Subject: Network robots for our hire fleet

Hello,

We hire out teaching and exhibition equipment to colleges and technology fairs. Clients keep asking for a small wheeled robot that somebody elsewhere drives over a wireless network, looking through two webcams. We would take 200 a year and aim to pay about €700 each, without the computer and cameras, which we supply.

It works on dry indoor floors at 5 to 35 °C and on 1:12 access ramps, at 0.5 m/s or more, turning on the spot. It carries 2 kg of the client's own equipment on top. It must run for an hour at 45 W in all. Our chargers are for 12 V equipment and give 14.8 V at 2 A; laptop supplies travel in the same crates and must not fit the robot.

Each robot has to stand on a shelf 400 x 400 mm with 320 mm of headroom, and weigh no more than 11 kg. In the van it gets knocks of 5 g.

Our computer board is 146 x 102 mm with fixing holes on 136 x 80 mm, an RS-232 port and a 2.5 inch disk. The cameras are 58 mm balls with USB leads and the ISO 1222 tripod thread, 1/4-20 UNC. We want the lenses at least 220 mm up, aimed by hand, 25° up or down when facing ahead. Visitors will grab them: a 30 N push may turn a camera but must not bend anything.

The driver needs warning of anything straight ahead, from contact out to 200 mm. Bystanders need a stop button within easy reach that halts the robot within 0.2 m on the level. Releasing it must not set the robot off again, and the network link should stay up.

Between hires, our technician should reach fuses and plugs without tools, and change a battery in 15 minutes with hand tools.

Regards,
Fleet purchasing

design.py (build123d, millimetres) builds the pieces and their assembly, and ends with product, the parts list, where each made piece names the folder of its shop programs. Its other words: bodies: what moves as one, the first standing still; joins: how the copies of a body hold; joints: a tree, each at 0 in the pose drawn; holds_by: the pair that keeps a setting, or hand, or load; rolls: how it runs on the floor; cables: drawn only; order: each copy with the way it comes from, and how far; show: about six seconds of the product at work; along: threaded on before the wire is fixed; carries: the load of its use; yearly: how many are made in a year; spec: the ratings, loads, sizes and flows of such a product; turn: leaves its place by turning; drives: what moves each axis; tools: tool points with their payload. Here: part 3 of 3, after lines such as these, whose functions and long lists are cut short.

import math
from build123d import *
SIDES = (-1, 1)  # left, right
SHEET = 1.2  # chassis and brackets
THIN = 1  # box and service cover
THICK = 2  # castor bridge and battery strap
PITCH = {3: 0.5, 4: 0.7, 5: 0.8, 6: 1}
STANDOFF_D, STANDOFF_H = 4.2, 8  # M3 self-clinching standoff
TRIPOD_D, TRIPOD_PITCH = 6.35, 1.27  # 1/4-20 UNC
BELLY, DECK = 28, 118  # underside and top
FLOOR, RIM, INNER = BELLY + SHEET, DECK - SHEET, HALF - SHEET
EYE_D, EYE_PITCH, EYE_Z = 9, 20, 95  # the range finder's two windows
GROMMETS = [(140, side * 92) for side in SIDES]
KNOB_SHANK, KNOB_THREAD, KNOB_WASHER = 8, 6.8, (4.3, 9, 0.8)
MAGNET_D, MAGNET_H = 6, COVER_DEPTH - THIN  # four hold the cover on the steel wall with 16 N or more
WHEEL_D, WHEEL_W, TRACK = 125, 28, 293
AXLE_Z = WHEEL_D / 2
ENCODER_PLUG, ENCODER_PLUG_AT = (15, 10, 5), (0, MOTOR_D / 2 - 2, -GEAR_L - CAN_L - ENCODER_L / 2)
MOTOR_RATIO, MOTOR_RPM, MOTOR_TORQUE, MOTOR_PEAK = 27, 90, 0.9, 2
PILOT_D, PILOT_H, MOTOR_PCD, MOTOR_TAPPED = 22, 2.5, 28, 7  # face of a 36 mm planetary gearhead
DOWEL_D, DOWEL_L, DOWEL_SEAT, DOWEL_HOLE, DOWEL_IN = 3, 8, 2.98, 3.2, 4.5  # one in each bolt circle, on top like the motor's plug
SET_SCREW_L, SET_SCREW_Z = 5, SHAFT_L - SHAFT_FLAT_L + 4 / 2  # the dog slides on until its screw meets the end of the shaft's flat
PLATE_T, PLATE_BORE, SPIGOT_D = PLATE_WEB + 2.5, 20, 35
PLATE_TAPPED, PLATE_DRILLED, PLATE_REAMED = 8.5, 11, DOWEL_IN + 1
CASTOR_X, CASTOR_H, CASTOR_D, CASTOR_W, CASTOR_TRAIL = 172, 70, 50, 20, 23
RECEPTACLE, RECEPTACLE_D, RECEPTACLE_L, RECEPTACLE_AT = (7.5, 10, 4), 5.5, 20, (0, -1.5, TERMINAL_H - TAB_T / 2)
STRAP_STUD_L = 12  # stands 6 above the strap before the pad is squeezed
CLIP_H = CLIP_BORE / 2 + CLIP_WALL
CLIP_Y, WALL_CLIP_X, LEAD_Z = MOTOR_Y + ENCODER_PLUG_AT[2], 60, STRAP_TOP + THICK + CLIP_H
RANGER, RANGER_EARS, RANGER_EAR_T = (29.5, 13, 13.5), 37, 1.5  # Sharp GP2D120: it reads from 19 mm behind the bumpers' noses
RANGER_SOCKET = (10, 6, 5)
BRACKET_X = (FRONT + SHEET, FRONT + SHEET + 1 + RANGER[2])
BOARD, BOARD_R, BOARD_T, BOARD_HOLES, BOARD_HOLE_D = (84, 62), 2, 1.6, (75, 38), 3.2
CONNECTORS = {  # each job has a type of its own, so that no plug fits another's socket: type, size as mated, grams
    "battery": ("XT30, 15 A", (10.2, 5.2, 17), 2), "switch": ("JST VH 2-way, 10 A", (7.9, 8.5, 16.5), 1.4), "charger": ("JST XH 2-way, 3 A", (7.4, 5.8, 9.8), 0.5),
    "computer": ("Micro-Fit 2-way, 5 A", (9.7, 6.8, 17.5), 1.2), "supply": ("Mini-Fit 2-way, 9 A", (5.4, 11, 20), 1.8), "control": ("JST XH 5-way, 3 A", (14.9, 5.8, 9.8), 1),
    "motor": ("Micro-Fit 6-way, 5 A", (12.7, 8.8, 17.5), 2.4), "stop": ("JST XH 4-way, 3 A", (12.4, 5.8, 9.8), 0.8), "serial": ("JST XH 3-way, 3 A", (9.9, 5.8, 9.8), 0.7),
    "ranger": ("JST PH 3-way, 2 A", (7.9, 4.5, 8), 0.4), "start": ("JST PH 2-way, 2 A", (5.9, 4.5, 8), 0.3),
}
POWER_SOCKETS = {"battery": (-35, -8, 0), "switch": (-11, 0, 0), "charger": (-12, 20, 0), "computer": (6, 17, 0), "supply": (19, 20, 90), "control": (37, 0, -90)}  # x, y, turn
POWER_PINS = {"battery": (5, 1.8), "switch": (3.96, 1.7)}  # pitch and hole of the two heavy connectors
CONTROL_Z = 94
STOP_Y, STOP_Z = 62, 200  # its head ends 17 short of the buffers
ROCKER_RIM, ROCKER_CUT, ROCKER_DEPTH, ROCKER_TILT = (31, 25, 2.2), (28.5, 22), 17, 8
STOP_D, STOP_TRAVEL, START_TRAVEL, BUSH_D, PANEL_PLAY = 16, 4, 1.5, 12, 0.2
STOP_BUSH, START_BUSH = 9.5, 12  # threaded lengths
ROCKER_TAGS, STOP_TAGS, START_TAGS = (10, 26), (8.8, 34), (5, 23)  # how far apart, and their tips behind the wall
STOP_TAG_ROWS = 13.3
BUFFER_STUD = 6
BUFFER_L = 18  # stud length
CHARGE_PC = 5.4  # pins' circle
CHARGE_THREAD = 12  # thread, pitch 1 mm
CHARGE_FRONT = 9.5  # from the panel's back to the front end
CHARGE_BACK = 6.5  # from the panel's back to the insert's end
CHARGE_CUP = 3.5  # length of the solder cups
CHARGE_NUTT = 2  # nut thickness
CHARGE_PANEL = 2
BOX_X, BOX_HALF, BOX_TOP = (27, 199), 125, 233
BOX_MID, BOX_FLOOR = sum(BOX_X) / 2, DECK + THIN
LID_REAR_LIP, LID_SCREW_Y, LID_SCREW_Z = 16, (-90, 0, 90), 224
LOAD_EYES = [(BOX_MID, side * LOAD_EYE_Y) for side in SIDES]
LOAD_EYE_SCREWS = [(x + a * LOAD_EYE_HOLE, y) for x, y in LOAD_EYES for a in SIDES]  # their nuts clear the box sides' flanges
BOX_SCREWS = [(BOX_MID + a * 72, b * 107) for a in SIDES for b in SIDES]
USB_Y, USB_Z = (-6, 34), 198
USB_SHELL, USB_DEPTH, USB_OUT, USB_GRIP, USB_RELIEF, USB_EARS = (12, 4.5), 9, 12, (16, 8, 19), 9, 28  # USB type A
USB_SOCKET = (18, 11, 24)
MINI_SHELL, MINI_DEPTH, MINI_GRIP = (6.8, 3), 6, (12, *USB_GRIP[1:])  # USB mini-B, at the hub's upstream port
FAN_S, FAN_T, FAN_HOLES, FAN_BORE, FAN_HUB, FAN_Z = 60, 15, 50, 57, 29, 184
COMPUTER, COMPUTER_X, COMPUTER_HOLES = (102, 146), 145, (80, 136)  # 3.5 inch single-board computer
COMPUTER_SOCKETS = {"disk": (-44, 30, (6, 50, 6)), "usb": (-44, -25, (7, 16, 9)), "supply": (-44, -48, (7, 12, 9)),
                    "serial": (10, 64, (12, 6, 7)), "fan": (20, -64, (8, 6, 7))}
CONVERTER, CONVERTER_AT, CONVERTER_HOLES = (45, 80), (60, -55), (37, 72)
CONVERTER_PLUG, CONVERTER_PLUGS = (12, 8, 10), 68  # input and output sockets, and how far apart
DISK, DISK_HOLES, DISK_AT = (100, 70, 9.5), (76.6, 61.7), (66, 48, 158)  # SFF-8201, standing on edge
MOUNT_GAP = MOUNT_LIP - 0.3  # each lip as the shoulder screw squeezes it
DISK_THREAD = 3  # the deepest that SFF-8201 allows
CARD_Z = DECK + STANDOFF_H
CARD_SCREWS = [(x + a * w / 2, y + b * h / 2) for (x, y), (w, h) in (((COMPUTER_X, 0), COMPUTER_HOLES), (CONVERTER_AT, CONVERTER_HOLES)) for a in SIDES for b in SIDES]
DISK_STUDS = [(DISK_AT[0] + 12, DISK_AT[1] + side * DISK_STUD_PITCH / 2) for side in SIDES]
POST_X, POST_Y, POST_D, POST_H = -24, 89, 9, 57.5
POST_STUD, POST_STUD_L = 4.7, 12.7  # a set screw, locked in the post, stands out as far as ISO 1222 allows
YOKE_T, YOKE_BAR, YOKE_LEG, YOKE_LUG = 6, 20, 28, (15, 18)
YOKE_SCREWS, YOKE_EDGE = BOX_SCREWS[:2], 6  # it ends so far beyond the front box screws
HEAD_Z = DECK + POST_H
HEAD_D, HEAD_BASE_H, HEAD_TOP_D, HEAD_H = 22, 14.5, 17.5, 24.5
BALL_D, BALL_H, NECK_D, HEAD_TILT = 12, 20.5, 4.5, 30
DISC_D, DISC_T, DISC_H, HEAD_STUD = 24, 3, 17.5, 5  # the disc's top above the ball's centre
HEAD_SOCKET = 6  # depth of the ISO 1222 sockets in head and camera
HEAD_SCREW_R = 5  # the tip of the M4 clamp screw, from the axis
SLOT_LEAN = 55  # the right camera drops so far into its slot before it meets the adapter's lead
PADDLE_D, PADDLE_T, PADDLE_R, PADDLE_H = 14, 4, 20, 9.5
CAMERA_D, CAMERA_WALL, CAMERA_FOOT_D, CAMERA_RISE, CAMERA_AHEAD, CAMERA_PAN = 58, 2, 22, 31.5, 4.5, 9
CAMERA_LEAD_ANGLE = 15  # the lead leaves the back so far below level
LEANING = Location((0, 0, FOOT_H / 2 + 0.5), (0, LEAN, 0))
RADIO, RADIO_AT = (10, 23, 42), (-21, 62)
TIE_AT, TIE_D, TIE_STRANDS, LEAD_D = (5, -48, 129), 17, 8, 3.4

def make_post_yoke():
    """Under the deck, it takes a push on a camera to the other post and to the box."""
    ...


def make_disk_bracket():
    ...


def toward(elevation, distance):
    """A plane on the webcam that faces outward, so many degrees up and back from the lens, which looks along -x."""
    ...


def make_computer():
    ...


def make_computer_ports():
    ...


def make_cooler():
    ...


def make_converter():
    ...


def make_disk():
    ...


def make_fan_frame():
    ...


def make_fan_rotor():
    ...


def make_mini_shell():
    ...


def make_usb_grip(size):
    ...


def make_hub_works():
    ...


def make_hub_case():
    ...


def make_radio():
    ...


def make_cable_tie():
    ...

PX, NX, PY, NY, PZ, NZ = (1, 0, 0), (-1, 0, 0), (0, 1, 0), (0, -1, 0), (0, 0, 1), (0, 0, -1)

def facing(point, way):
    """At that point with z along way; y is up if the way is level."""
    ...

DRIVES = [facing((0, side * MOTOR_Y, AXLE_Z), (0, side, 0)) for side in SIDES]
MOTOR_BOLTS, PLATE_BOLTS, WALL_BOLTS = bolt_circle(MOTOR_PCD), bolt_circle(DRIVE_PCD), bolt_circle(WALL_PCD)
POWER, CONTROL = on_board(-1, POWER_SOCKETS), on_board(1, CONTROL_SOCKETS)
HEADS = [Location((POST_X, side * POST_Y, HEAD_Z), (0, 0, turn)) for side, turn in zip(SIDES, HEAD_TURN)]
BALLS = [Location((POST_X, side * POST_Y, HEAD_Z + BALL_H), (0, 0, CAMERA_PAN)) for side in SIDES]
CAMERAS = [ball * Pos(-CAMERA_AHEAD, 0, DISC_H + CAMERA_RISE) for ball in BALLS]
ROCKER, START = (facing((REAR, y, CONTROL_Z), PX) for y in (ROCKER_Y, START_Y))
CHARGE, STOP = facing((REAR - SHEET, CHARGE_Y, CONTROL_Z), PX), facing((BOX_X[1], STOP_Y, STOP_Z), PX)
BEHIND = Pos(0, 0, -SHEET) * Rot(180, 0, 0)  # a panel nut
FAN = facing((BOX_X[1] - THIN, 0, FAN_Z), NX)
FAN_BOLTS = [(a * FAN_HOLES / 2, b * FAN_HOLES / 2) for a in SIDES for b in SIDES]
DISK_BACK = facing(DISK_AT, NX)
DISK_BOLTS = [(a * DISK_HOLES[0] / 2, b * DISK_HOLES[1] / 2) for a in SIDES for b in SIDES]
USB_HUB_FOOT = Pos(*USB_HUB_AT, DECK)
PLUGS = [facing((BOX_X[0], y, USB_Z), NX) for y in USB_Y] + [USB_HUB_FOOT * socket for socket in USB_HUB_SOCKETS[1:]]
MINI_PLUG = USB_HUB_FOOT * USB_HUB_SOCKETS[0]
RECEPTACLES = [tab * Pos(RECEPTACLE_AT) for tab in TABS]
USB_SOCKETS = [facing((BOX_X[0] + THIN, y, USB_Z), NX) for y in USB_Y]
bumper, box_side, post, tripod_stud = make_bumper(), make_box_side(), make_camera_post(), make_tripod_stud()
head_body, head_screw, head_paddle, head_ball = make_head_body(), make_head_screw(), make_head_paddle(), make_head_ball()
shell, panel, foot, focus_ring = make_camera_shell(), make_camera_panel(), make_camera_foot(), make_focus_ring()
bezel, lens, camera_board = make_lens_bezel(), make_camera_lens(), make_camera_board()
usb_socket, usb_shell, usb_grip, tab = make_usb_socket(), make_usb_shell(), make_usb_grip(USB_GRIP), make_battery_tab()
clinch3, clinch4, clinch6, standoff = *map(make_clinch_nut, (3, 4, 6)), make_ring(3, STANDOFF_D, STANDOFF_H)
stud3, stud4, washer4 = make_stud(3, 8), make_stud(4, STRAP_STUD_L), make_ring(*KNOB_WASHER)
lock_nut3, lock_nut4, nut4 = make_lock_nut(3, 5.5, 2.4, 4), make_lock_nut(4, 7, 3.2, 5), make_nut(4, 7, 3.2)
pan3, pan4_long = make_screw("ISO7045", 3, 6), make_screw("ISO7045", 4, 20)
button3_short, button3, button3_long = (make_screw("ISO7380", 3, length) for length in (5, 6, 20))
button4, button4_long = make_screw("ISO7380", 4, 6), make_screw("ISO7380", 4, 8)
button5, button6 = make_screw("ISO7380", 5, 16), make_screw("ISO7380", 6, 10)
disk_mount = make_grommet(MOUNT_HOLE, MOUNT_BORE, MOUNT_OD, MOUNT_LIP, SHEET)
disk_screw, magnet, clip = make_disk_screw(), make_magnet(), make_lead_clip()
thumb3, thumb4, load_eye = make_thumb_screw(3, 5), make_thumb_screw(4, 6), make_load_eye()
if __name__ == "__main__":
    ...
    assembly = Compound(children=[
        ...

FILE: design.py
        *[Pos(x, y, BOX_FLOOR) * button4 for x, y in BOX_SCREWS[2:]],  # Box screw
        *[Pos(x, y, BOX_FLOOR) * button4_long for x, y in YOKE_SCREWS],  # Yoke screw
        *[facing((BOX_X[1] - THIN, y, LID_SCREW_Z), NX) * clinch3 for y in LID_SCREW_Y],  # Lid nut
        *[facing((BOX_X[1] + THIN, y, LID_SCREW_Z), PX) * thumb3 for y in LID_SCREW_Y],  # Lid screw
        *[Pos(x, y, BOX_TOP + THIN) * load_eye for x, y in LOAD_EYES],  # Load eye
        *[Pos(x, y, BOX_TOP) * Rot(180, 0, 0) * clinch4 for x, y in LOAD_EYE_SCREWS],  # Load eye nut
        *[Pos(x, y, BOX_TOP + THIN + THICK) * button4 for x, y in LOAD_EYE_SCREWS],  # Load eye screw
        *[Pos(x, y, DECK) * standoff for x, y in CARD_SCREWS],  # Card standoff
        *[Pos(x, y, CARD_Z + BOARD_T) * pan3 for x, y in CARD_SCREWS],  # Card screw
        Pos(COMPUTER_X, 0, CARD_Z) * make_computer(),  # Computer-1
        Pos(COMPUTER_X + COMPUTER[0] / 2, 0, CARD_Z + BOARD_T) * make_computer_ports(),  # Computer ports-1
        Pos(COMPUTER_X + 5, 12, CARD_Z + BOARD_T) * make_cooler(),  # Computer cooler-1
        Pos(*CONVERTER_AT, CARD_Z) * make_converter(),  # Converter-1
        Location() * make_disk_bracket(),  # Disk bracket-1
        *[Pos(x, y, DECK) * stud3 for x, y in DISK_STUDS],  # Disk stud
        *[Pos(x, y, BOX_FLOOR + SHEET) * lock_nut3 for x, y in DISK_STUDS],  # Disk nut
        DISK_BACK * Pos(0, 0, MOUNT_GAP) * make_disk(),  # Disk-1
        *[DISK_BACK * Pos(x, y) * disk_mount for x, y in DISK_BOLTS],  # Disk mount
        *[DISK_BACK * Pos(x, y, -MOUNT_GAP) * BEHIND * disk_screw for x, y in DISK_BOLTS],  # Disk screw
        FAN * make_fan_frame(),  # Fan-1
        FAN * make_fan_rotor(),  # Fan rotor-1
        *[FAN * Location((x, y, -THIN), (180, 0, 0)) * pan4_long for x, y in FAN_BOLTS],  # Fan screw
        *[FAN * Pos(x, y, FAN_T) * nut4 for x, y in FAN_BOLTS],  # Fan nut
        *[place * usb_socket for place in USB_SOCKETS],  # USB socket
        *[facing((BOX_X[0], y + side * USB_EARS / 2, USB_Z), NX) * button3 for y in USB_Y for side in SIDES],  # Socket screw

        *[Pos(POST_X, side * POST_Y, DECK) * post for side in SIDES],  # Camera post
        *[Pos(POST_X, side * POST_Y, HEAD_Z + POST_STUD) * tripod_stud for side in SIDES],  # Tripod stud
        Pos(0, 0, RIM - YOKE_T) * make_post_yoke(),  # Post yoke-1
        *[facing((POST_X, side * POST_Y, RIM - YOKE_T), NZ) * button5 for side in SIDES],  # Post screw
        *[head * head_body for head in HEADS],  # Head body
        *[head * head_screw for head in HEADS],  # Head screw
        *[head * head_paddle for head in HEADS],  # Head paddle
        *[ball * head_ball for ball in BALLS],  # Head ball
        *[camera * shell for camera in CAMERAS],  # Camera shell
        *[camera * panel for camera in CAMERAS],  # Camera panel
        *[camera * foot for camera in CAMERAS],  # Camera foot
        *[camera * focus_ring for camera in CAMERAS],  # Focus ring
        *[camera * bezel for camera in CAMERAS],  # Lens bezel
        *[camera * lens for camera in CAMERAS],  # Camera lens
        *[camera * camera_board for camera in CAMERAS],  # Camera board
        USB_HUB_FOOT * make_hub_case(),  # USB hub-1
        USB_HUB_FOOT * make_hub_works(),  # USB hub board-1
        Pos(*RADIO_AT, DECK) * make_radio(),  # Wireless adapter-1
        *[plug * usb_shell for plug in PLUGS],  # Plug shell
        *[plug * usb_grip for plug in PLUGS],  # Plug grip
        MINI_PLUG * make_mini_shell(),  # Mini plug shell-1
        MINI_PLUG * make_usb_grip(MINI_GRIP),  # Mini plug grip-1
        facing(TIE_AT, PY) * Rot(0, 0, 180) * make_cable_tie(),  # Cable tie-1
    ])


# ================================================================ Cables
def spot(place, *point):
    return (place * Pos(*point)).position


def listed(vector):
    return [round(v, 3) for v in vector]


def hanging(points, start, end, body="frame"):
    """A black USB lead that curves freely through its points; the first lies on that body."""
    curve = Edge.make_spline([Vector(p) for p in points], [Vector(start), Vector(end)], scale=False)
    steps = round(curve.length / 14)
    return {"d": LEAD_D, "finish": "black rubber", "through": [[body if k == 0 else "frame", listed(curve @ (k / steps)), listed(curve % (k / steps))] for k in range(steps + 1)]}


def laid(d, colour, *corners):
    """A lead that runs straight from corner to corner, and rounds each at four diameters' radius."""
    corners = [Vector(p) for p in corners]
    ways = [(b - a).normalized() for a, b in zip(corners, corners[1:])]
    through = [(corners[0], ways[0])]
    for corner, a, b in zip(corners[1:], ways, ways[1:]):
        cut = 4 * d * math.tan(math.radians(a.get_angle(b)) / 2)
        through += [(corner - a * cut, a), (corner + b * cut, b)]
    through.append((corners[-1], ways[-1]))
    return {"d": d, "finish": f"{colour} plastic", "through": [["frame", listed(p), listed(w)] for p, w in through]}


def camera_lead(k, body, points, plug):
    root, out = (spot(CAMERAS[k], *toward(180 + CAMERA_LEAD_ANGLE, CAMERA_D / 2 + more).origin) for more in (0, 1))
    return hanging([root, *points, plug.position], out - root, -plug.z_axis.direction, body)


def in_tie(strand):
    angle = math.radians(360 * (strand + 0.5) / TIE_STRANDS - 90)
    return Vector(TIE_AT) + Vector(math.cos(angle), 0, math.sin(angle)) * (TIE_D - LEAD_D - 1) / 2


def hank_turn(k):
    """One turn of spare lead: through the tie, round the inner end, back through the tie and round the outer end."""
    def end(x, y, r, z, first):
        return [(x + r * math.cos(math.radians(first + a)), y + r * math.sin(math.radians(first + a)), z) for a in range(0, 181, 45)]
    z = DECK + 2.5 + 6 * k
    return [in_tie(k), *end(5 * k - 9, -13 - k, 17 - k, z, 10 - 10 * k), in_tie(-1 - k), *end(5 + k, -98 + k, 16 - k, z + 4 + k, 180)]


def rising(point, z):
    """A socket that faces up, and the first corner above it."""
    return [Vector(point), Vector(*tuple(point)[:2], z)]


def plugged(board, name, z, x=0, y=0):
    """A lead's place in a board's connector."""
    return rising(spot(board[name], x, y, CONNECTORS[name.split()[-1]][1][2]), z)


def computer(name, z, along=0):
    x, y, (_, _, high) = COMPUTER_SOCKETS[name]
    return rising((COMPUTER_X + x, y + along, CARD_Z + BOARD_T + high), z)


def converter(side, z):
    return rising((CONVERTER_AT[0], CONVERTER_AT[1] + side * CONVERTER_PLUGS / 2, CARD_Z + BOARD_T + CONVERTER_PLUG[2]), z)


def leaving(place, x, y, z, more):
    """A terminal of a placed piece, and the first corner further along its z."""
    return [spot(place, x, y, z), spot(place, x, y, z + more)]


def run(d, colour, start, *rest):
    """From one terminal over the corners between to another."""
    return laid(d, colour, *start, *rest[:-1], *rest[-1][::-1])


TAILS = [plug * Pos(0, 0, USB_OUT - USB_DEPTH + USB_GRIP[2] + USB_RELIEF) for plug in (*PLUGS, MINI_PLUG)]
RADIO_TOP = Pos(*RADIO_AT, DECK) * LEANING * Pos(0, 0, RADIO[2])
MOTOR_PLUGS = [spot(drive * Pos(ENCODER_PLUG_AT), 0, ENCODER_PLUG[1] / 2, 0) for drive in DRIVES]
RANGER_PLUG = facing((BRACKET_X[1] - 1 - RANGER_SOCKET[2] / 2, 0, EYE_Z - RANGER[1] / 2 - RANGER_SOCKET[1]), NZ)
DISK_PLUG = facing(spot(DISK_BACK, DISK[0] / 2, 0, MOUNT_GAP + DISK[2] / 2), NY)
FAN_PLUG = facing(spot(FAN, FAN_S / 2, -FAN_S / 4, FAN_T / 2), NY)
CRIMPS = [receptacle * Location((0, -RECEPTACLE_L, 0), (90, 0, 0)) for receptacle in RECEPTACLES]
STOP_PINS = [(a * STOP_TAGS[0] / 2, b * STOP_TAG_ROWS / 2) for a in SIDES for b in SIDES]
POLES = tuple(zip(SIDES, ("red", "black")))

LEFT_LOOP = [(16, -92, 230), (20, -112, 221), (30, -136, 204), (43, -151, 184), (49, -162, 160), (45, -157, 138), (29, -144, 131), (11, -127, 130), (5, -105, 122), (7, -75, 122)]
LEFT_HANK = [*hank_turn(0), *hank_turn(1), *hank_turn(2), in_tie(3), (21, -20, 142), (21, 2, 152), (22, 12, 174), (21, 22, 189), (15, 35, 189)]
RIGHT_LOOP = [(10, 90, 230), (7, 76, 216), (-20, 71, 213), (-42, 76, 209), (-58, 86, 202), (-68, 100, 186), (-70, 116, 165), (-58, 121, 147), (-38, 114, 141), (-14, 98, 141)]
RIGHT_HANK = [(5, 86, 141), (21, 98, 137), (10, 117, 134), (-10, 108, 132), (-7, 84, 137), (11, 78, 134), (21, 89, 125), (22, 109, 121), (9, 117, 123), (-4, 108, 126)]
USB_LEADS = [
    camera_lead(0, "left camera", LEFT_LOOP + LEFT_HANK, TAILS[2]),
    camera_lead(1, "right camera", RIGHT_LOOP + RIGHT_HANK, TAILS[3]),
    hanging([TAILS[0].position, (-19, 3, 197), (-15, 21, 198), (5, 23, 195), TAILS[4].position], NX, -TAILS[4].z_axis.direction),
    hanging([TAILS[1].position, (-17, 40, 196), (-18, 55, 189), (-10, 62, 176), RADIO_TOP.position], NX, -RADIO_TOP.z_axis.direction),
]
# The leads from the box unplug behind the service covers, so that deck and box lift off free
# The supply, control and range finder leads are wired pin to pin; the battery's red lead goes to the XT30's pole marked plus
HARNESS = [
    run(2.6, "red", leaving(CRIMPS[1], 0, 0, 0, 17), plugged(POWER, "battery", 70, POWER_PINS["battery"][0] / 2)),
    run(2.6, "black", leaving(CRIMPS[0], 0, 0, 0, 37), (CRIMPS[0].position.X, -118.5, 67), plugged(POWER, "battery", 67, -POWER_PINS["battery"][0] / 2)),
    *[run(2.6, "red", plugged(POWER, "switch", CONTROL_Z, side * 2), leaving(ROCKER, x, 0, -ROCKER_TAGS[1], -14)) for side, x in zip(SIDES, (ROCKER_TAGS[0], 0))],
    *[run(1.5, colour, plugged(POWER, "charger", CONTROL_Z, side * 1.25), leaving(CHARGE, -side * CHARGE_PC / 2, 0, -CHARGE_BACK - CHARGE_CUP, 2 * side - 55)) for side, colour in POLES],
    *[run(1.5, "blue", plugged(CONTROL, "start", CONTROL_Z, side), leaving(START, side * START_TAGS[0] / 2, 0, -START_TAGS[1], side - 9)) for side in SIDES],
    *[run(2.2, colour, plugged(POWER, "supply", 82 - 2 * side, y=-side * 2.75), (129, 50, 82 - 2 * side), plugged(CONTROL, "supply", 82 - 2 * side, y=-side * 2.75)) for side, colour in POLES],
    run(4, "grey", plugged(POWER, "control", 99), plugged(CONTROL, "control", 99)),
    run(5, "black", rising(MOTOR_PLUGS[0], LEAD_Z), (125, -CLIP_Y, LEAD_Z), plugged(CONTROL, "left motor", LEAD_Z)),
    run(5, "black", rising(MOTOR_PLUGS[1], LEAD_Z), (110, CLIP_Y, LEAD_Z), plugged(CONTROL, "right motor", LEAD_Z)),
    run(3, "grey", leaving(RANGER_PLUG, 0, 0, 0, 16), spot(RANGER_PLUG, 0, -46, 16), spot(RANGER_PLUG, 0, -46, RANGER_PLUG.position.Z - LEAD_Z),
        *[(WALL_CLIP_X + side * 35, INNER - CLIP_H, LEAD_Z) for side in SIDES], plugged(CONTROL, "ranger", LEAD_Z)),
    run(3, "grey", plugged(CONTROL, "serial", 84), *[(GROMMETS[1][0] + 1, GROMMETS[1][1] - 3, z) for z in (84, 155)], computer("serial", 155)),
    *[run(1.3, "yellow", plugged(CONTROL, "stop", 76, 2.5 * (k - 1.5)), *[(GROMMETS[1][0] + 2 * (k - 2), GROMMETS[1][1] + 3, z) for z in (76, STOP_Z + y)],
          leaving(STOP, x, y, -STOP_TAGS[1], -15)) for k, (x, y) in enumerate(STOP_PINS)],
    *[run(2.2, colour, plugged(POWER, "computer", 79, side * 1.5), *[(GROMMETS[0][0] + side * 2, GROMMETS[0][1] - side * 2, z) for z in (79, 156)],
          [p + Vector(0, -side * 2) for p in converter(-1, 156)]) for side, colour in POLES],
    run(4, "black", converter(1, 168), computer("supply", 168)),
    run(3, "grey", leaving(DISK_PLUG, 0, 0, 0, 13), spot(DISK_PLUG, 26, 0, 13), computer("disk", DISK_AT[2])),
    *[run(1.3, colour, leaving(FAN_PLUG, side, 0, 0, 34 + side), computer("fan", FAN_PLUG.position.Z, -side)) for side, colour in POLES],
    *[run(LEAD_D, "black", leaving(socket, 0, 0, -USB_SOCKET[2], -25), computer("usb", USB_Z, side * 4)) for socket, side in zip(USB_SOCKETS, SIDES)],
]


# ================================================================ Product
def copies(name, first, last=None):
    return [f"{name}-{k}" for k in (range(first, last + 1) if last else range(1, first + 1))]


def made(material, finish):
    return {"material": material, "finish": finish}


def bought(name, material, finish, grams, *threads):
    return {"bought": name, "material": material, "finish": finish, "grams": grams, **({"threads": list(threads)} if threads else {})}


def thread(male, d, pitch, start, end):
    return {"male": male, "d": d, "pitch": pitch, "from": list(start), "to": list(end)}


def put(what, way=None, travel=None):
    step = {"put": [what] if isinstance(what, str) else what}
    if way and travel:
        step |= {"from": list(way), "travel": travel}
    elif way:
        step["path"] = [list(move) for move in way]
    return step


def group(name, *steps):
    return {"group": name, "steps": list(steps)}


BLACK, ZINC, ALLOY, STEEL = "#26262a paint", "zinc steel", "aluminium 6061-T6", "steel DC01"
GEARMOTOR = f"planetary gear motor 36 mm, 12 V 1.3 A, {MOTOR_RATIO}:1, {MOTOR_RPM} rpm, {MOTOR_TORQUE} N m, encoder"
WHEEL = "solid wheel 125 x 28, bore 18, grey rubber on polypropylene, 80 kg"
CASTOR = "plate swivel castor 70 high, grey rubber wheel 50 x 20, holes on 48 square, 40 kg"
BALL_HEAD = "mini ball head 22 mm, 1/4-20, with clamp screw, 0.3 N m"
WEBCAM = "ball webcam 58 mm, USB 5 V, 640 x 480"
SLA = "sealed lead battery 12 V 7 Ah, 151 x 65 x 94"
SWITCH = "snap-in rocker switch 16 A, 1-pole, for a 28.5 x 22 cut-out"
E_STOP = "emergency stop switch for a 16 mm hole, latching 30 mm mushroom, 2 NC, 3 A"
PUSH = "momentary push button switch for a 12 mm hole, stainless, 2 A"
JACK = "GX aviation connector, 12 mm panel socket, 2 pins, 125 V, 5 A"
BUFFER = "rubber foot with stud 20 x 15, M6 x 18, 17 kg"
SBC = "single-board computer 146 x 102 with cooler, 5 V 18 W"
AXIAL_FAN = "axial fan 60 x 60 x 15, 12 V, 28 m3/h"
PLUG = "USB-A plug, moulded on its 3.4 mm lead"
MINI = "USB mini-B plug, moulded on its 3.4 mm lead"
HUB_UNIT = "USB hub, 5 V, one mini-B upstream socket and two type A, smoked case on an adhesive foot"
CLAMP_THREAD = ((HEAD_SCREW_R, 0, PADDLE_H), (HEAD_D / 2, 0, PADDLE_H))

MADE = {
    "Tub": made(STEEL, BLACK), "Front wall": made(STEEL, BLACK), "Rear wall": made(STEEL, BLACK), "Castor bridge": made(STEEL, BLACK),
    "Battery stop": made(STEEL, BLACK), "Deck": made(STEEL, BLACK), "Bumper": made(STEEL, BLACK), "Service cover": made(STEEL, BLACK),
    "Box base": made(STEEL, BLACK), "Box side": made(STEEL, BLACK), "Box lid": made(STEEL, BLACK),
    "Sensor bracket": made(STEEL, ZINC), "Battery strap": made(STEEL, ZINC), "Disk bracket": made(STEEL, ZINC),
    "Battery pad": made("foam", "dark grey foam"),
    "Bearing housing": made(ALLOY, "aluminium"), "Wheel hub": made(ALLOY, "aluminium"),
    "Motor plate": made(ALLOY, "aluminium") | {"threads": [thread(False, 3, PITCH[3], (x, y, PLATE_T), (x, y, PLATE_T - PLATE_TAPPED)) for x, y in PLATE_BOLTS]},
    "Post yoke": made(ALLOY, "aluminium") | {"threads": [thread(False, 4, PITCH[4], (x, y, YOKE_T), (x, y, 0)) for x, y in YOKE_SCREWS]},
    "Stub axle": made("stainless steel 303", "stainless steel"), "Coupling dog": made("stainless steel 303", "stainless steel"),
    "Coupling disc": made("phosphor bronze", "bronze"),
    "Cover knob": made("stainless steel 303", "stainless steel") | {"threads": [thread(True, 4, PITCH[4], (0, 0, -KNOB_SHANK), (0, 0, KNOB_THREAD - KNOB_SHANK))]},
    "Camera post": made("free-cutting steel 11SMnPb30", "blackened steel"),
    "Power board": made("FR4", "green plastic"), "Controller board": made("FR4", "green plastic"),
}

STANDARD = {
    "CLINCH M3": ["Wall nut", "Bumper nut", "Bracket nut", "Sensor nut", "Lid nut"], "CLINCH M4": ["Deck nut", "Drive nut", "Box nut", "Load eye nut"], "CLINCH M6": ["Castor nut", "Buffer nut"],
    f"STANDOFF M3x{STANDOFF_H}": ["Board standoff", "Card standoff"], "STUD M3x8": ["Disk stud"], f"STUD M4x{STRAP_STUD_L}": ["Strap stud"], "ISO10511 M3": ["Disk nut"],
    "ISO4032 M4": ["Fan nut"], "ISO10511 M4": ["Knob nut", "Strap nut"], "ISO7089 M4": ["Knob washer"], f"MAGNET {MAGNET_D}x{MAGNET_H}": ["Cover magnet"],
    "ISO7045 M3x6": ["Brass screw", "Sensor screw", "Board screw", "Card screw"], "ISO7045 M4x20": ["Fan screw"],
    "ISO7380 M3x5": ["Bumper screw"], "ISO7380 M3x6": ["Socket screw"], "ISO7380 M3x20": ["Plate screw"], "ISO7380 M4x6": ["Box screw", "Load eye screw"],
    "ISO7380 M4x8": ["Yoke screw", "Drive screw"], "ISO7380 M5x16": ["Post screw"], "ISO7380 M6x10": ["Castor screw"], f"ISO2338 {DOWEL_D}x{DOWEL_L}": ["Dowel"],
    "ISO4762 M3x12": ["Motor screw"], f"ISO4026 M4x{SET_SCREW_L}": ["Set screw"], "ISO4017 M6x12": ["Wheel bolt"], "BEARING 6802": ["Inner ring", "Outer ring"],
}
FASTENER_FINISH = {"Brass screw": "brass", "Wheel bolt": ZINC, **dict.fromkeys(["Bumper screw", "Bumper nut", "Drive screw"], "blackened steel")}
UNITS = {
    "Gearhead": bought(GEARMOTOR, "steel and zinc", "steel", 152, *[thread(False, 3, PITCH[3], (x, y, 0), (x, y, -MOTOR_TAPPED)) for x, y in MOTOR_BOLTS]),
    "Motor": bought(GEARMOTOR, "zinc steel", "grey zinc steel", 165),
    "Encoder": bought(GEARMOTOR, "abs", "black plastic", 12),
    "Motor shaft": bought(GEARMOTOR, "steel C45", "steel", 11),
    "Key": bought("parallel key DIN6885 A 4 x 4 x 10, steel C45", "steel C45", "bright steel", 1.15),
    "Wheel centre": bought(WHEEL, "PP", "#b0b0b6 plastic", 70),
    "Tyre": bought(WHEEL, "rubber", "#97a3a1 rubber", 215),
    "Wheel washer": bought("heavy shaft-end washer M6, 20 x 3, steel C45", "steel C45", ZINC, 6.6),
    "Castor plate": bought(CASTOR, ZINC, ZINC, 86),
    "Castor fork": bought(CASTOR, ZINC, ZINC, 93),
    "Castor wheel": bought(CASTOR, "rubber", "grey", 33),
    "Tripod stud": bought("socket set screw 1/4-20 UNC x 1/2 inch, alloy steel", "alloy steel 42CrMo4", "blackened steel", 2.4, thread(True, TRIPOD_D, TRIPOD_PITCH, (0, 0, -POST_STUD_L), (0, 0, 0))),
    "Head body": bought(BALL_HEAD, "aluminium", "#c9c9cc paint", 16, thread(False, TRIPOD_D, TRIPOD_PITCH, (0, 0, 0), (0, 0, HEAD_SOCKET)), thread(False, 4, PITCH[4], *CLAMP_THREAD)),
    "Head screw": bought(BALL_HEAD, "steel", "chrome", 2.5, thread(True, 4, PITCH[4], *CLAMP_THREAD)),
    "Head paddle": bought(BALL_HEAD, "abs", "#38363a plastic", 0.6),
    "Head ball": bought(BALL_HEAD, "steel", "chrome", 20, thread(True, TRIPOD_D, TRIPOD_PITCH, (0, 0, DISC_H + HEAD_STUD), (0, 0, DISC_H))),
    "Camera shell": bought(WEBCAM, "abs", "#9ba6b8 paint", 22),
    "Camera panel": bought(WEBCAM, "abs", "#23262d plastic", 1),
    "Camera foot": bought(WEBCAM, "zinc", "#34363c paint", 8, thread(False, TRIPOD_D, TRIPOD_PITCH, (CAMERA_AHEAD, 0, -CAMERA_RISE), (CAMERA_AHEAD, 0, HEAD_SOCKET - CAMERA_RISE))),
    "Focus ring": bought(WEBCAM, "abs", "#3a3d48 plastic", 1),
    "Lens bezel": bought(WEBCAM, "abs", "chrome", 0.3),
    "Camera lens": bought(WEBCAM, "abs and glass", "black plastic", 7),
    "Camera board": bought(WEBCAM, "FR4", "green plastic", 6),
    "Battery": bought(SLA, "abs and lead", "#303236 plastic", 2200),
    "Battery tab": bought(SLA, "brass", "tin", 1),
    "Tab receptacle": bought("sleeved push-on receptacle 4.8 x 0.8 for 1.5 mm2", "brass and pvc", "#2455b0 plastic", 1),
    **{f"{name.capitalize()} connector": bought(f"board socket with its plug, {kind}", "pa66", "natural white nylon", grams) for name, (kind, _, grams) in CONNECTORS.items()},
    "Range finder": bought("infrared range finder GP2D120, 5 V, 4 to 30 cm", "abs", "black plastic", 4),
    "Main switch": bought(SWITCH, "pa66", "black plastic", 9.4),
    "Main switch rocker": bought(SWITCH, "pa66", "black plastic", 3.1),
    "Stop button": bought(E_STOP, "pa6", "yellow plastic", 5, thread(True, STOP_D, 1, (0, 0, -STOP_BUSH), (0, 0, -0.5))),
    "Stop button head": bought(E_STOP, "pa6", "red plastic", 6),
    "Stop button nut": bought(E_STOP, "pa6", "grey plastic", 1.5, thread(False, STOP_D, 1, (0, 0, 0), (0, 0, 4))),
    "Stop button contacts": bought(E_STOP, "pa6", "grey plastic", 5),
    "Start button": bought(PUSH, "stainless steel 304", "stainless steel", 5, thread(True, BUSH_D, 0.75, (0, 0, 0), (0, 0, -START_BUSH))),
    "Start button cap": bought(PUSH, "stainless steel 304", "stainless steel", 0.8),
    "Start button nut": bought(PUSH, "nickel brass", "nickel", 1.1, thread(False, BUSH_D, 0.75, (0, 0, 0), (0, 0, 3))),
    "Charge socket": bought(JACK, "zinc alloy, nickel plated", "nickel", 5.2, thread(True, CHARGE_THREAD, 1, (0, 0, 0), (0, 0, CHARGE_FRONT))),
    "Charge socket insert": bought(JACK, "phenolic", "black plastic", 0.6),
    "Charge socket pins": bought(JACK, "brass, silver plated", "brass", 0.2),
    "Charge socket nut": bought(JACK, "brass, nickel plated", "nickel", 1, thread(False, CHARGE_THREAD, 1, (0, 0, CHARGE_PANEL), (0, 0, CHARGE_PANEL + CHARGE_NUTT))),
    "Buffer": bought(BUFFER, "rubber", "black rubber", 4.32),
    "Buffer stud": bought(BUFFER, ZINC, ZINC, 6.35, thread(True, BUFFER_STUD, PITCH[BUFFER_STUD], (0, 0, 0), (0, 0, BUFFER_L))),
    "Grommet": bought("rubber grommet for a 20 mm hole, 20 x 15, 1.5 mm panel", "rubber", "black rubber", 1.9) | {"flexible": True},
    "Computer": bought(SBC, "FR4", "green plastic", 130),
    "Computer ports": bought(SBC, "steel", "tin", 35),
    "Computer cooler": bought(SBC, "aluminium", "aluminium", 42),
    "Converter": bought("DC converter module 12 V to 5 V 7 A and 12 V 0.4 A, 40 W", "FR4", "#1f4e8c plastic", 55),
    "Disk": bought("2.5 inch hard disk 5 V 2.5 W", "aluminium", "steel", 100, *[thread(False, 3, PITCH[3], (x, y, 0), (x, y, 4)) for x, y in DISK_BOLTS]),
    "Disk mount": bought("rubber damping grommet for disks, 6.5 mm hole, 10 x 4", "rubber", "black rubber", 0.35) | {"flexible": True},
    "Disk screw": bought("shoulder screw for disk dampers, M3 x 3, shoulder 4 x 4.6", "steel", ZINC, 1.3,
                         thread(True, 3, PITCH[3], *[(0, 0, -SHEET - 2 * MOUNT_GAP - along) for along in (DISK_THREAD, 0)])),
    "Lead clip": bought("self-adhesive nylon clip for a 3 to 5 mm lead", "pa66", "natural white nylon", 0.2),
    "Fan": bought(AXIAL_FAN, "pbt, glass-filled", "black plastic", 24.4),
    "Fan rotor": bought(AXIAL_FAN, "pbt, glass-filled", "dark grey plastic", 16.8),
    "USB socket": bought("USB-A panel socket on a lead, two M3 at 28", "pvc", "black plastic", 8,
                         *[thread(False, 3, PITCH[3], (side * USB_EARS / 2, 0, 0), (side * USB_EARS / 2, 0, -7)) for side in SIDES]),
    "Plug shell": bought(PLUG, "stainless steel 304", "nickel", 1.3),
    "Plug grip": bought(PLUG, "pvc", "#2e3036 plastic", 4),
    "Mini plug shell": bought(MINI, "stainless steel 304", "nickel", 0.5),
    "Mini plug grip": bought(MINI, "pvc", "#2e3036 plastic", 3),
    "USB hub": bought(HUB_UNIT, "PC", "#45454b plastic", 8),
    "USB hub board": bought(HUB_UNIT, "FR4 and steel", "nickel", 12),
    "Wireless adapter": bought("USB wireless network adapter, 5 V, on an adhesive foot", "abs", "#b9b9be paint", 18),
    "Deck screw": bought("knurled thumb screw M4 x 6, head 12 x 7.5, steel", "steel", "blackened steel", 4.8, thread(True, 4, PITCH[4], (0, 0, -6), (0, 0, 0))),
    "Lid screw": bought("knurled thumb screw M3 x 5, head 12 x 7.5, steel", "steel", "blackened steel", 3.6, thread(True, 3, PITCH[3], (0, 0, -5), (0, 0, 0))),
    "Load eye": bought("footman loop for 25 mm webbing, two M4 holes at 45", ZINC, ZINC, 11.7),
    "Cable tie": bought("cable tie 2.5 x 100, nylon, 80 N", "pa66", "natural white nylon", 0.3) | {"flexible": True},
}

GEARMOTOR_PARTS = ("Gearhead", "Motor", "Encoder", "Motor shaft")
HEAD_PARTS = ("Head body", "Head screw", "Head paddle", "Head ball")
CAMERA_PARTS = ("Camera shell", "Camera panel", "Camera foot", "Focus ring", "Lens bezel", "Camera lens", "Camera board")
WEBCAM_GLUED = (("Camera panel", "Camera shell"), ("Camera lens", "Camera board"), ("Focus ring", "Camera lens"), ("Lens bezel", "Camera lens"))
WHEEL_PARTS = ("Motor shaft", "Coupling dog", "Set screw", "Coupling disc", "Stub axle", "Key", "Wheel hub", "Wheel centre", "Tyre", "Wheel washer", "Wheel bolt")
PRESSED = [
    ("Tub-1", copies("Board standoff", 8) + copies("Strap stud", 2) + copies("Drive nut", 8)), ("Castor bridge-1", copies("Castor nut", 4)),
    ("Front wall-1", copies("Deck nut", 4) + copies("Wall nut", 2)), ("Rear wall-1", copies("Deck nut", 5, 8) + copies("Buffer nut", 2)),
    ("Bumper-1", copies("Bumper nut", 2)), ("Bumper-2", copies("Bumper nut", 3, 4)), ("Deck-1", copies("Box nut", 2)), ("Box lid-1", copies("Load eye nut", 4)),
    ("Sensor bracket-1", copies("Bracket nut", 2) + copies("Sensor nut", 2)),
    ("Box base-1", copies("Card standoff", 8) + copies("Disk stud", 2) + copies("Lid nut", 3)),
    ("Stub axle-1", copies("Inner ring", 2)), ("Stub axle-2", copies("Inner ring", 3, 4)),
    ("Motor plate-1", ["Dowel-1"]), ("Bearing housing-1", ["Dowel-2"]), ("Motor plate-2", ["Dowel-3"]), ("Bearing housing-2", ["Dowel-4"]),
    ("Wheel centre-1", ["Wheel hub-1"]), ("Wheel centre-2", ["Wheel hub-2"]),
    ("Battery tab-1", ["Tab receptacle-1"]), ("Battery tab-2", ["Tab receptacle-2"]),  # these and the plugs are gripped by springs
    ("USB socket-1", ["Plug shell-1"]), ("USB socket-2", ["Plug shell-2"]), ("USB hub board-1", [*copies("Plug shell", 3, 4), "Mini plug shell-1"]),
]
SOLDERED = {
    "Power board-1": [f"{name.capitalize()} connector-1" for name in POWER_SOCKETS],
    "Controller board-1": ["Supply connector-2", "Control connector-2", *copies("Motor connector", 2), "Stop connector-1", "Serial connector-1", "Ranger connector-1", "Start connector-1"],
}


def both(names, k):
    return [f"{name}-{k}" for name in names]


def drive_steps(k, side):
    """Builds one drive unit on the bench, slides it into the wall and fits its wheel."""
    out, inward = (0, side, 0), (0, -side, 0)
    return [
        group(f"axle {k}", put(f"Stub axle-{k}"), put(both(("Inner ring", "Outer ring"), 2 * k - 1), inward, 12), put(both(("Inner ring", "Outer ring"), 2 * k), out, 40)),
        group(f"housing {k}", put(f"Bearing housing-{k}"), put(f"Dowel-{2 * k}", inward, 10), put([f"@axle {k}"], inward, 55)),
        group(f"plate {k}", put(f"Motor plate-{k}"), put(f"Dowel-{2 * k - 1}", out, 10)),
        group(f"drive {k}", put(both(GEARMOTOR_PARTS, k)), put(f"Coupling dog-{k}", out, 20), put(f"Set screw-{k}", PZ, 10),
              put([f"@plate {k}"], out, 25), put(copies("Motor screw", 4 * k - 3, 4 * k), out, 30), put(f"Coupling disc-{k}", out, 15),
              put([f"@housing {k}"], out, 15), put(copies("Plate screw", 4 * k - 3, 4 * k), out, 25)),
        put([f"@drive {k}"], out, 130), put(copies("Drive screw", 4 * k - 3, 4 * k), out, 12),
        put(f"Key-{k}", PZ, 8),
        group(f"wheel {k}", put(both(("Wheel centre", "Tyre"), k)), put(f"Wheel hub-{k}", inward, 35)),
        put([f"@wheel {k}"], out, 35), put(f"Wheel washer-{k}", out, 10), put(f"Wheel bolt-{k}", out, 20),
    ]


def board_steps(name, side):
    return [group(name, put(name), put(SOLDERED[name], PZ, 10)), put([f"@{name}"], [(0, 0, 45), (-5, -side * 12, 0), (0, 0, 50)])]


def cover_steps(k, side):
    out, inward = (0, side, 0), (0, -side, 0)
    return [group(f"cover {k}", put(f"Service cover-{k}"), put(f"Cover knob-{k}", out, 12), put(f"Knob washer-{k}", inward, 10), put(f"Knob nut-{k}", inward, 10),
                  put(copies("Cover magnet", 4 * k - 3, 4 * k), inward, 10)), put([f"@cover {k}"], out, 15)]


ORDER = [
    put("Tub-1"), put(copies("Board standoff", 8) + copies("Strap stud", 2), NZ, 14), put(copies("Drive nut", 4), PY, 6), put(copies("Drive nut", 5, 8), NY, 6),
    group("bridge", put("Castor bridge-1"), put(copies("Castor nut", 4), PZ, 8)), put("@bridge", PZ, 100), put("Battery stop-1", PZ, 100),
    group("front", put("Front wall-1"), put(copies("Deck nut", 4), NZ, 6), put(copies("Wall nut", 2), PX, 6)), put("@front", NX, 30),
    group("rear", put("Rear wall-1"), put(copies("Deck nut", 5, 8), NZ, 6), put(copies("Buffer nut", 2), NX, 6)), put("@rear", PX, 30),
    put(["Castor plate-1", "Castor fork-1", "Castor wheel-1"], NZ, 60),
    *[put([f"Castor screw-{k}", f"Castor screw-{k + 2}"], [(0, 0, -14), (0, side * 5, 0), (0, 0, -60)]) for k, side in enumerate(SIDES, 1)],
    *drive_steps(1, -1), *drive_steps(2, 1),
    *[step for k in (1, 2) for step in (group(f"bumper {k}", put(f"Bumper-{k}"), put(copies("Bumper nut", 2 * k - 1, 2 * k), NX, 6)), put(f"@bumper {k}", NX, 20))],
    put(copies("Brass screw", 2), NX, 12), put(copies("Bumper screw", 4), [(24, 0, 0), (0, 0, 40)]),
    group("sensor", put("Sensor bracket-1"), put(copies("Bracket nut", 2) + copies("Sensor nut", 2), PX, 6), put("Range finder-1", NX, 20), put(copies("Sensor screw", 2), NX, 12)),
    put("@sensor", [(18, 0, 0), (0, 0, 45)]), put(copies("Brass screw", 3, 4), NX, 12),
    *board_steps("Power board-1", -1), *board_steps("Controller board-1", 1), put(copies("Board screw", 8), PZ, 12),
    put(["Main switch-1", "Main switch rocker-1"], PX, 30),
    put(["Start button-1", "Start button cap-1"], PX, 28), put("Start button nut-1", NX, 26),
    put(["Charge socket-1", "Charge socket insert-1", "Charge socket pins-1"], [(-28, 0, 0), (0, 0, 40)]), put("Charge socket nut-1", PX, 12),
    *[put(both(("Buffer", "Buffer stud"), k), PX, 22) for k in (1, 2)],
    put(["Battery-1", *copies("Battery tab", 2)], PZ, 100),
    group("strap", put("Battery strap-1"), put("Battery pad-1", NZ, 10)), put("@strap", PZ, 100), put(copies("Strap nut", 2), PZ, 12),
    put(copies("Tab receptacle", 2), NY, 12),
    put(copies("Lead clip", 2), PZ, 10), put("Lead clip-3", [(0, -18, 0), (0, 0, 40)]),
    group("deck", put("Deck-1"), put(copies("Box nut", 2), NZ, 6), put(copies("Grommet", 2), PZ, 10),
          put(copies("Camera post", 2), PZ, 10), put("Post yoke-1", NZ, 10), put(copies("Post screw", 2), NZ, 20), put(copies("Tripod stud", 2), PZ, 10)),
    put("@deck", PZ, 20), put(copies("Deck screw", 8), PZ, 12),
    group("box", put("Box base-1"), put(copies("Card standoff", 8) + copies("Disk stud", 2), NZ, 12), put(copies("Lid nut", 3), NX, 6),
          put("Box side-1", NY, 15), put("Box side-2", PY, 15),
          put(copies("USB socket", 2), PX, 10), put(copies("Socket screw", 4), NX, 12),
          put(["Computer-1", "Computer ports-1", "Computer cooler-1"], [(0, 0, 3), (-3, 0, 0), (0, 0, 115)]),
          put("Converter-1", [(0, 0, 20), (16, 0, 0), (0, 0, 100)]), put(copies("Card screw", 8), PZ, 12),
          group("disk", put("Disk bracket-1"), put(copies("Disk mount", 4), PX, 8), put("Disk-1", NX, 10), put(copies("Disk screw", 4), PX, 12)),
          put("@disk", PZ, 120), put(copies("Disk nut", 2), PZ, 10),
          put(["Fan-1", "Fan rotor-1"], [(-5, 0, 0), (0, 0, 90)]), put(copies("Fan screw", 4), PX, 25), put(copies("Fan nut", 4), NX, 8),
          put(["Stop button-1", "Stop button head-1"], PX, 15), put("Stop button nut-1", NX, 15), put("Stop button contacts-1", NX, 12)),
    put("@box", PZ, 20), put(copies("Box screw", 2) + copies("Yoke screw", 2), PZ, 12),
    group("lid", put("Box lid-1"), put(copies("Load eye nut", 4), NZ, 6), put(copies("Load eye", 2), PZ, 10), put(copies("Load eye screw", 4), PZ, 12)),
    put("@lid", PZ, 20), put(copies("Lid screw", 3), PX, 12),
    put(["USB hub-1", "USB hub board-1"], PZ, 20), put("Wireless adapter-1", PZ, 20),
    *[put(both(("Plug shell", "Plug grip"), k), way, 12) for k, way in enumerate((listed(plug.z_axis.direction) for plug in PLUGS), 1)],
    put(["Mini plug shell-1", "Mini plug grip-1"], listed(MINI_PLUG.z_axis.direction), 12),
    *[step for k in (1, 2) for step in (put(both(HEAD_PARTS, k), PZ, 12), put(both(CAMERA_PARTS, k), PZ, 12))],
    put("Cable tie-1") | {"in_place": "tied"},
    *cover_steps(1, -1), *cover_steps(2, 1),
]


def heads(turn, tilt, lean):
    """Aims both cameras alike."""
    return {f"{side} head.{move}": angle for side in ("left", "right") for move, angle in (("turn", turn), ("tilt", tilt), ("lean", lean))}


product = {
    "name": "F2000-B network robot",
    "yearly": 200,
    "pieces": {
        **{name: {"folder": name.lower().replace(" ", "_"), **piece} for name, piece in MADE.items()},
        **{name: {"bought": size, **({"finish": FASTENER_FINISH[name]} if name in FASTENER_FINISH else {})} for size, names in STANDARD.items() for name in names},
        **UNITS,
    },
    "bodies": {
        "frame": ["Tub-1"],
        "left wheel": both(WHEEL_PARTS, 1) + copies("Inner ring", 2),
        "right wheel": both(WHEEL_PARTS, 2) + copies("Inner ring", 3, 4),
        "castor fork": ["Castor fork-1"],
        "castor wheel": ["Castor wheel-1"],
        "left camera": both(("Head ball", *CAMERA_PARTS), 1),
        "right camera": both(("Head ball", *CAMERA_PARTS), 2),
        "fan rotor": ["Fan rotor-1"],
        "rocker": ["Main switch rocker-1"],
        "stop head": ["Stop button head-1"],
        "start cap": ["Start button cap-1"],
    },
    # Wheel bolts, tripod studs, ball heads, fan nuts, and the set, motor, plate, drive, castor and post screws go in with medium threadlocker, which is not listed
    "joins": [
        *[[name, "Tub-1", "weld"] for name in ("Front wall-1", "Rear wall-1", "Castor bridge-1", "Battery stop-1")],  # spot welds
        *[[name, "Box base-1", "weld"] for name in copies("Box side", 2)],  # spot welds
        *[[name, host, "press"] for host, names in PRESSED for name in names],
        *[[name, "Deck-1", "snap"] for name in copies("Grommet", 2)],
        *[[name, "Disk bracket-1", "snap"] for name in copies("Disk mount", 4)],
        ["Main switch-1", "Rear wall-1", "snap"],
        ["Charge socket insert-1", "Charge socket-1", "crimp"],  # as sold
        *[[name, host, join] for k in (1, 2) for name in copies("Cover magnet", 4 * k - 3, 4 * k) for host, join in ((f"Service cover-{k}", "glue"), ("Tub-1", "magnet"))],
        *[[*both(pair, k), "glue"] for k in (1, 2) for pair in WEBCAM_GLUED],
        *[[name, board, "solder"] for board, names in SOLDERED.items() for name in names],
        ["Computer ports-1", "Computer-1", "solder"], ["Computer cooler-1", "Computer-1", "glue"],
        *[[name, "Battery strap-1", "glue"] for name in ("Battery pad-1", *copies("Lead clip", 2))], ["Lead clip-3", "Tub-1", "glue"],  # self-adhesive
        ["USB hub-1", "Deck-1", "glue"], ["Wireless adapter-1", "Deck-1", "glue"],
    ],
    "joints": [
        *[{"name": f"{name} wheel", "type": "hinge", "on": "frame", "moves": f"{name} wheel", "at": [0, side * TRACK / 2, AXLE_Z], "axis": NY}
          for name, side in zip(("left", "right"), SIDES)],
        {"name": "castor swivel", "type": "hinge", "on": "frame", "moves": "castor fork", "at": [CASTOR_X, 0, CASTOR_H], "axis": PZ},
        {"name": "castor roll", "type": "hinge", "on": "castor fork", "moves": "castor wheel", "at": [CASTOR_X + CASTOR_TRAIL, 0, CASTOR_D / 2], "axis": NY},
        # Each head's slot lets its neck drop to 90 degrees on one side; the left one's lies aslant, between tilt and lean, and is in no range
        *[{"name": f"{name} head", "type": "ball", "on": "frame", "moves": f"{name} camera", "at": listed(ball.position), "axis": PZ,
           "range": {"tilt": [-HEAD_TILT, HEAD_TILT], "lean": [-drop, HEAD_TILT], "turn": [-180, 180]}, "holds_by": [f"Head body-{k}", f"Head ball-{k}"]}
          for k, (name, ball, drop) in enumerate(zip(("left", "right"), BALLS, (HEAD_TILT, SLOT_LEAN)), 1)],
        {"name": "fan", "type": "hinge", "on": "frame", "moves": "fan rotor", "at": listed(FAN.position), "axis": PX},
        {"name": "main switch", "type": "hinge", "on": "frame", "moves": "rocker", "at": listed(spot(ROCKER, 0, 0, ROCKER_RIM[2] / 2)), "axis": NZ, "range": [0, 2 * ROCKER_TILT],
         "holds_by": ["Main switch-1", "Main switch rocker-1"]},
        {"name": "stop", "type": "slide", "on": "frame", "moves": "stop head", "at": listed(STOP.position), "axis": NX, "range": [0, STOP_TRAVEL],
         "holds_by": ["Stop button-1", "Stop button head-1"]},
        {"name": "start", "type": "slide", "on": "frame", "moves": "start cap", "at": listed(START.position), "axis": NX, "range": [0, START_TRAVEL]},
    ],
    "drives": [{"joint": f"{name} wheel", "by": [f"Gearhead-{k}", f"Motor shaft-{k}"], "rated": MOTOR_TORQUE, "peak": MOTOR_PEAK, "speed": 6 * MOTOR_RPM, "brake": False}
               for k, name in enumerate(("left", "right"), 1)],
    "tools": [{"on": "Box lid-1", "at": [BOX_MID, 0, BOX_TOP + THIN], "payload_kg": 2}],
    "rolls": {"along": NX, "wheels": [["left wheel", "Tyre-1"], ["right wheel", "Tyre-2"], ["castor roll", "Castor wheel-1"]]},
    "carries": [{"on": ["Box lid-1"], "newtons": 20}],
    # Supply rails
    #   12 V main: the 7 Ah battery, through a 10 A fuse and the 16 A main switch, on 1.5 mm2
    #   charger: 14.8 V 2 A with a GX12 plug; it feeds in before the switch through a 5 A diode and a 3 A fuse, for 14.4 V at the battery; the robot is charged switched off
    #   12 V motors: a 7.5 A fuse and the 8 A supply relay, on 1 mm2 to the controller; 6 A at the peak of both motors
    #     100 ohm charge the controller's 440 uF first, and the relay closes only once the rail is within 1 V of the battery: under 6 A of inrush
    #   12 V computer: a 5 A fuse and the low-battery switch, a MOSFET, on 0.75 mm2 through the left grommet to the converter; 2.5 A
    #   12 V logic: from that switch through a 0.75 A resettable fuse, on the grey five-core lead to the controller; 0.2 A
    #   5 V computer: the converter, 7 A; board, disk and USB take 5.4 A at most; its 12 V output feeds the fan
    #   5 V logic: the controller's 0.5 A converter; 0.12 A for microcontroller, encoders, range finder and serial driver
    # Drivers and inputs
    #   left and right motor: one DRV8871 each, limited to 2.9 A, through a pole of the brake relay and a 5 A plug, on two 0.5 mm2 cores of its black 5 mm lead
    #   left and right encoder: 5 V and two filtered interrupt inputs each, on four shielded cores in that lead
    #   brake relay: dropped, it parts each motor from its bridge and shorts it through 1.5 ohm, with no supply needed
    #     that stops the robot within 0.1 m and lets it creep at 0.1 m/s at most on a 1:12 ramp; parked under power, the bridges hold it by the encoders
    #   stop button: on four yellow wires through the right grommet; one contact breaks each relay's coil, so that either cuts both drives; the computer runs on
    #     a digital input reads it, moving or parked; after a stop, both relays stay off until the start button is pressed
    #   relay coils: a transistor each on the controller, on while the link lives, and dropped 0.5 s after it is lost
    #   motor rail and battery: an analogue input each; at 11.6 V the driver is called home; at 11 V the relays drop and the computer is shut down
    #   low-battery switch: on for a second after the main switch closes, then held by a third transistor, which lets go after the shut-down or at 10.5 V; 0.2 mA remain
    #   start button: a digital input, on the blue pair; range finder: an analogue input, on its grey three-core lead
    #   computer to controller: RS-232, through the right grommet; disk: its grey lead to the computer; fan: a red and black pair to the computer
    #   cameras: USB to the hub's type A sockets, and its mini-B socket to one front socket, 0.45 A in all; wireless adapter: USB to the other
    "cables": USB_LEADS + HARNESS,
    "order": ORDER,
    "show": [
        {"move": {"main switch": 2 * ROCKER_TILT}, "seconds": 0.2},
        {"move": {"start": START_TRAVEL}, "seconds": 0.2},
        {"move": {"start": 0}, "seconds": 0.2},
        {"move": heads(-CAMERA_PAN, 0, 12), "seconds": 0.6},
        {"move": {"roll": 450, "fan": 1440}, "seconds": 1.7},
        {"move": heads(-45, 15, 0), "seconds": 0.6},
        {"move": heads(30, -15, 0) | {"castor swivel": 180}, "seconds": 0.8},
        {"move": {"roll": 0, "fan": 2880}, "seconds": 1.7},
        {"move": heads(0, 0, 0) | {"castor swivel": 360, "main switch": 0}, "seconds": 0.6},
    ],
    "spec": {"grams": 9500, "size": [339.5, 335, 274], "volts": 12, "watts": 45, "run_hours": 1},
}
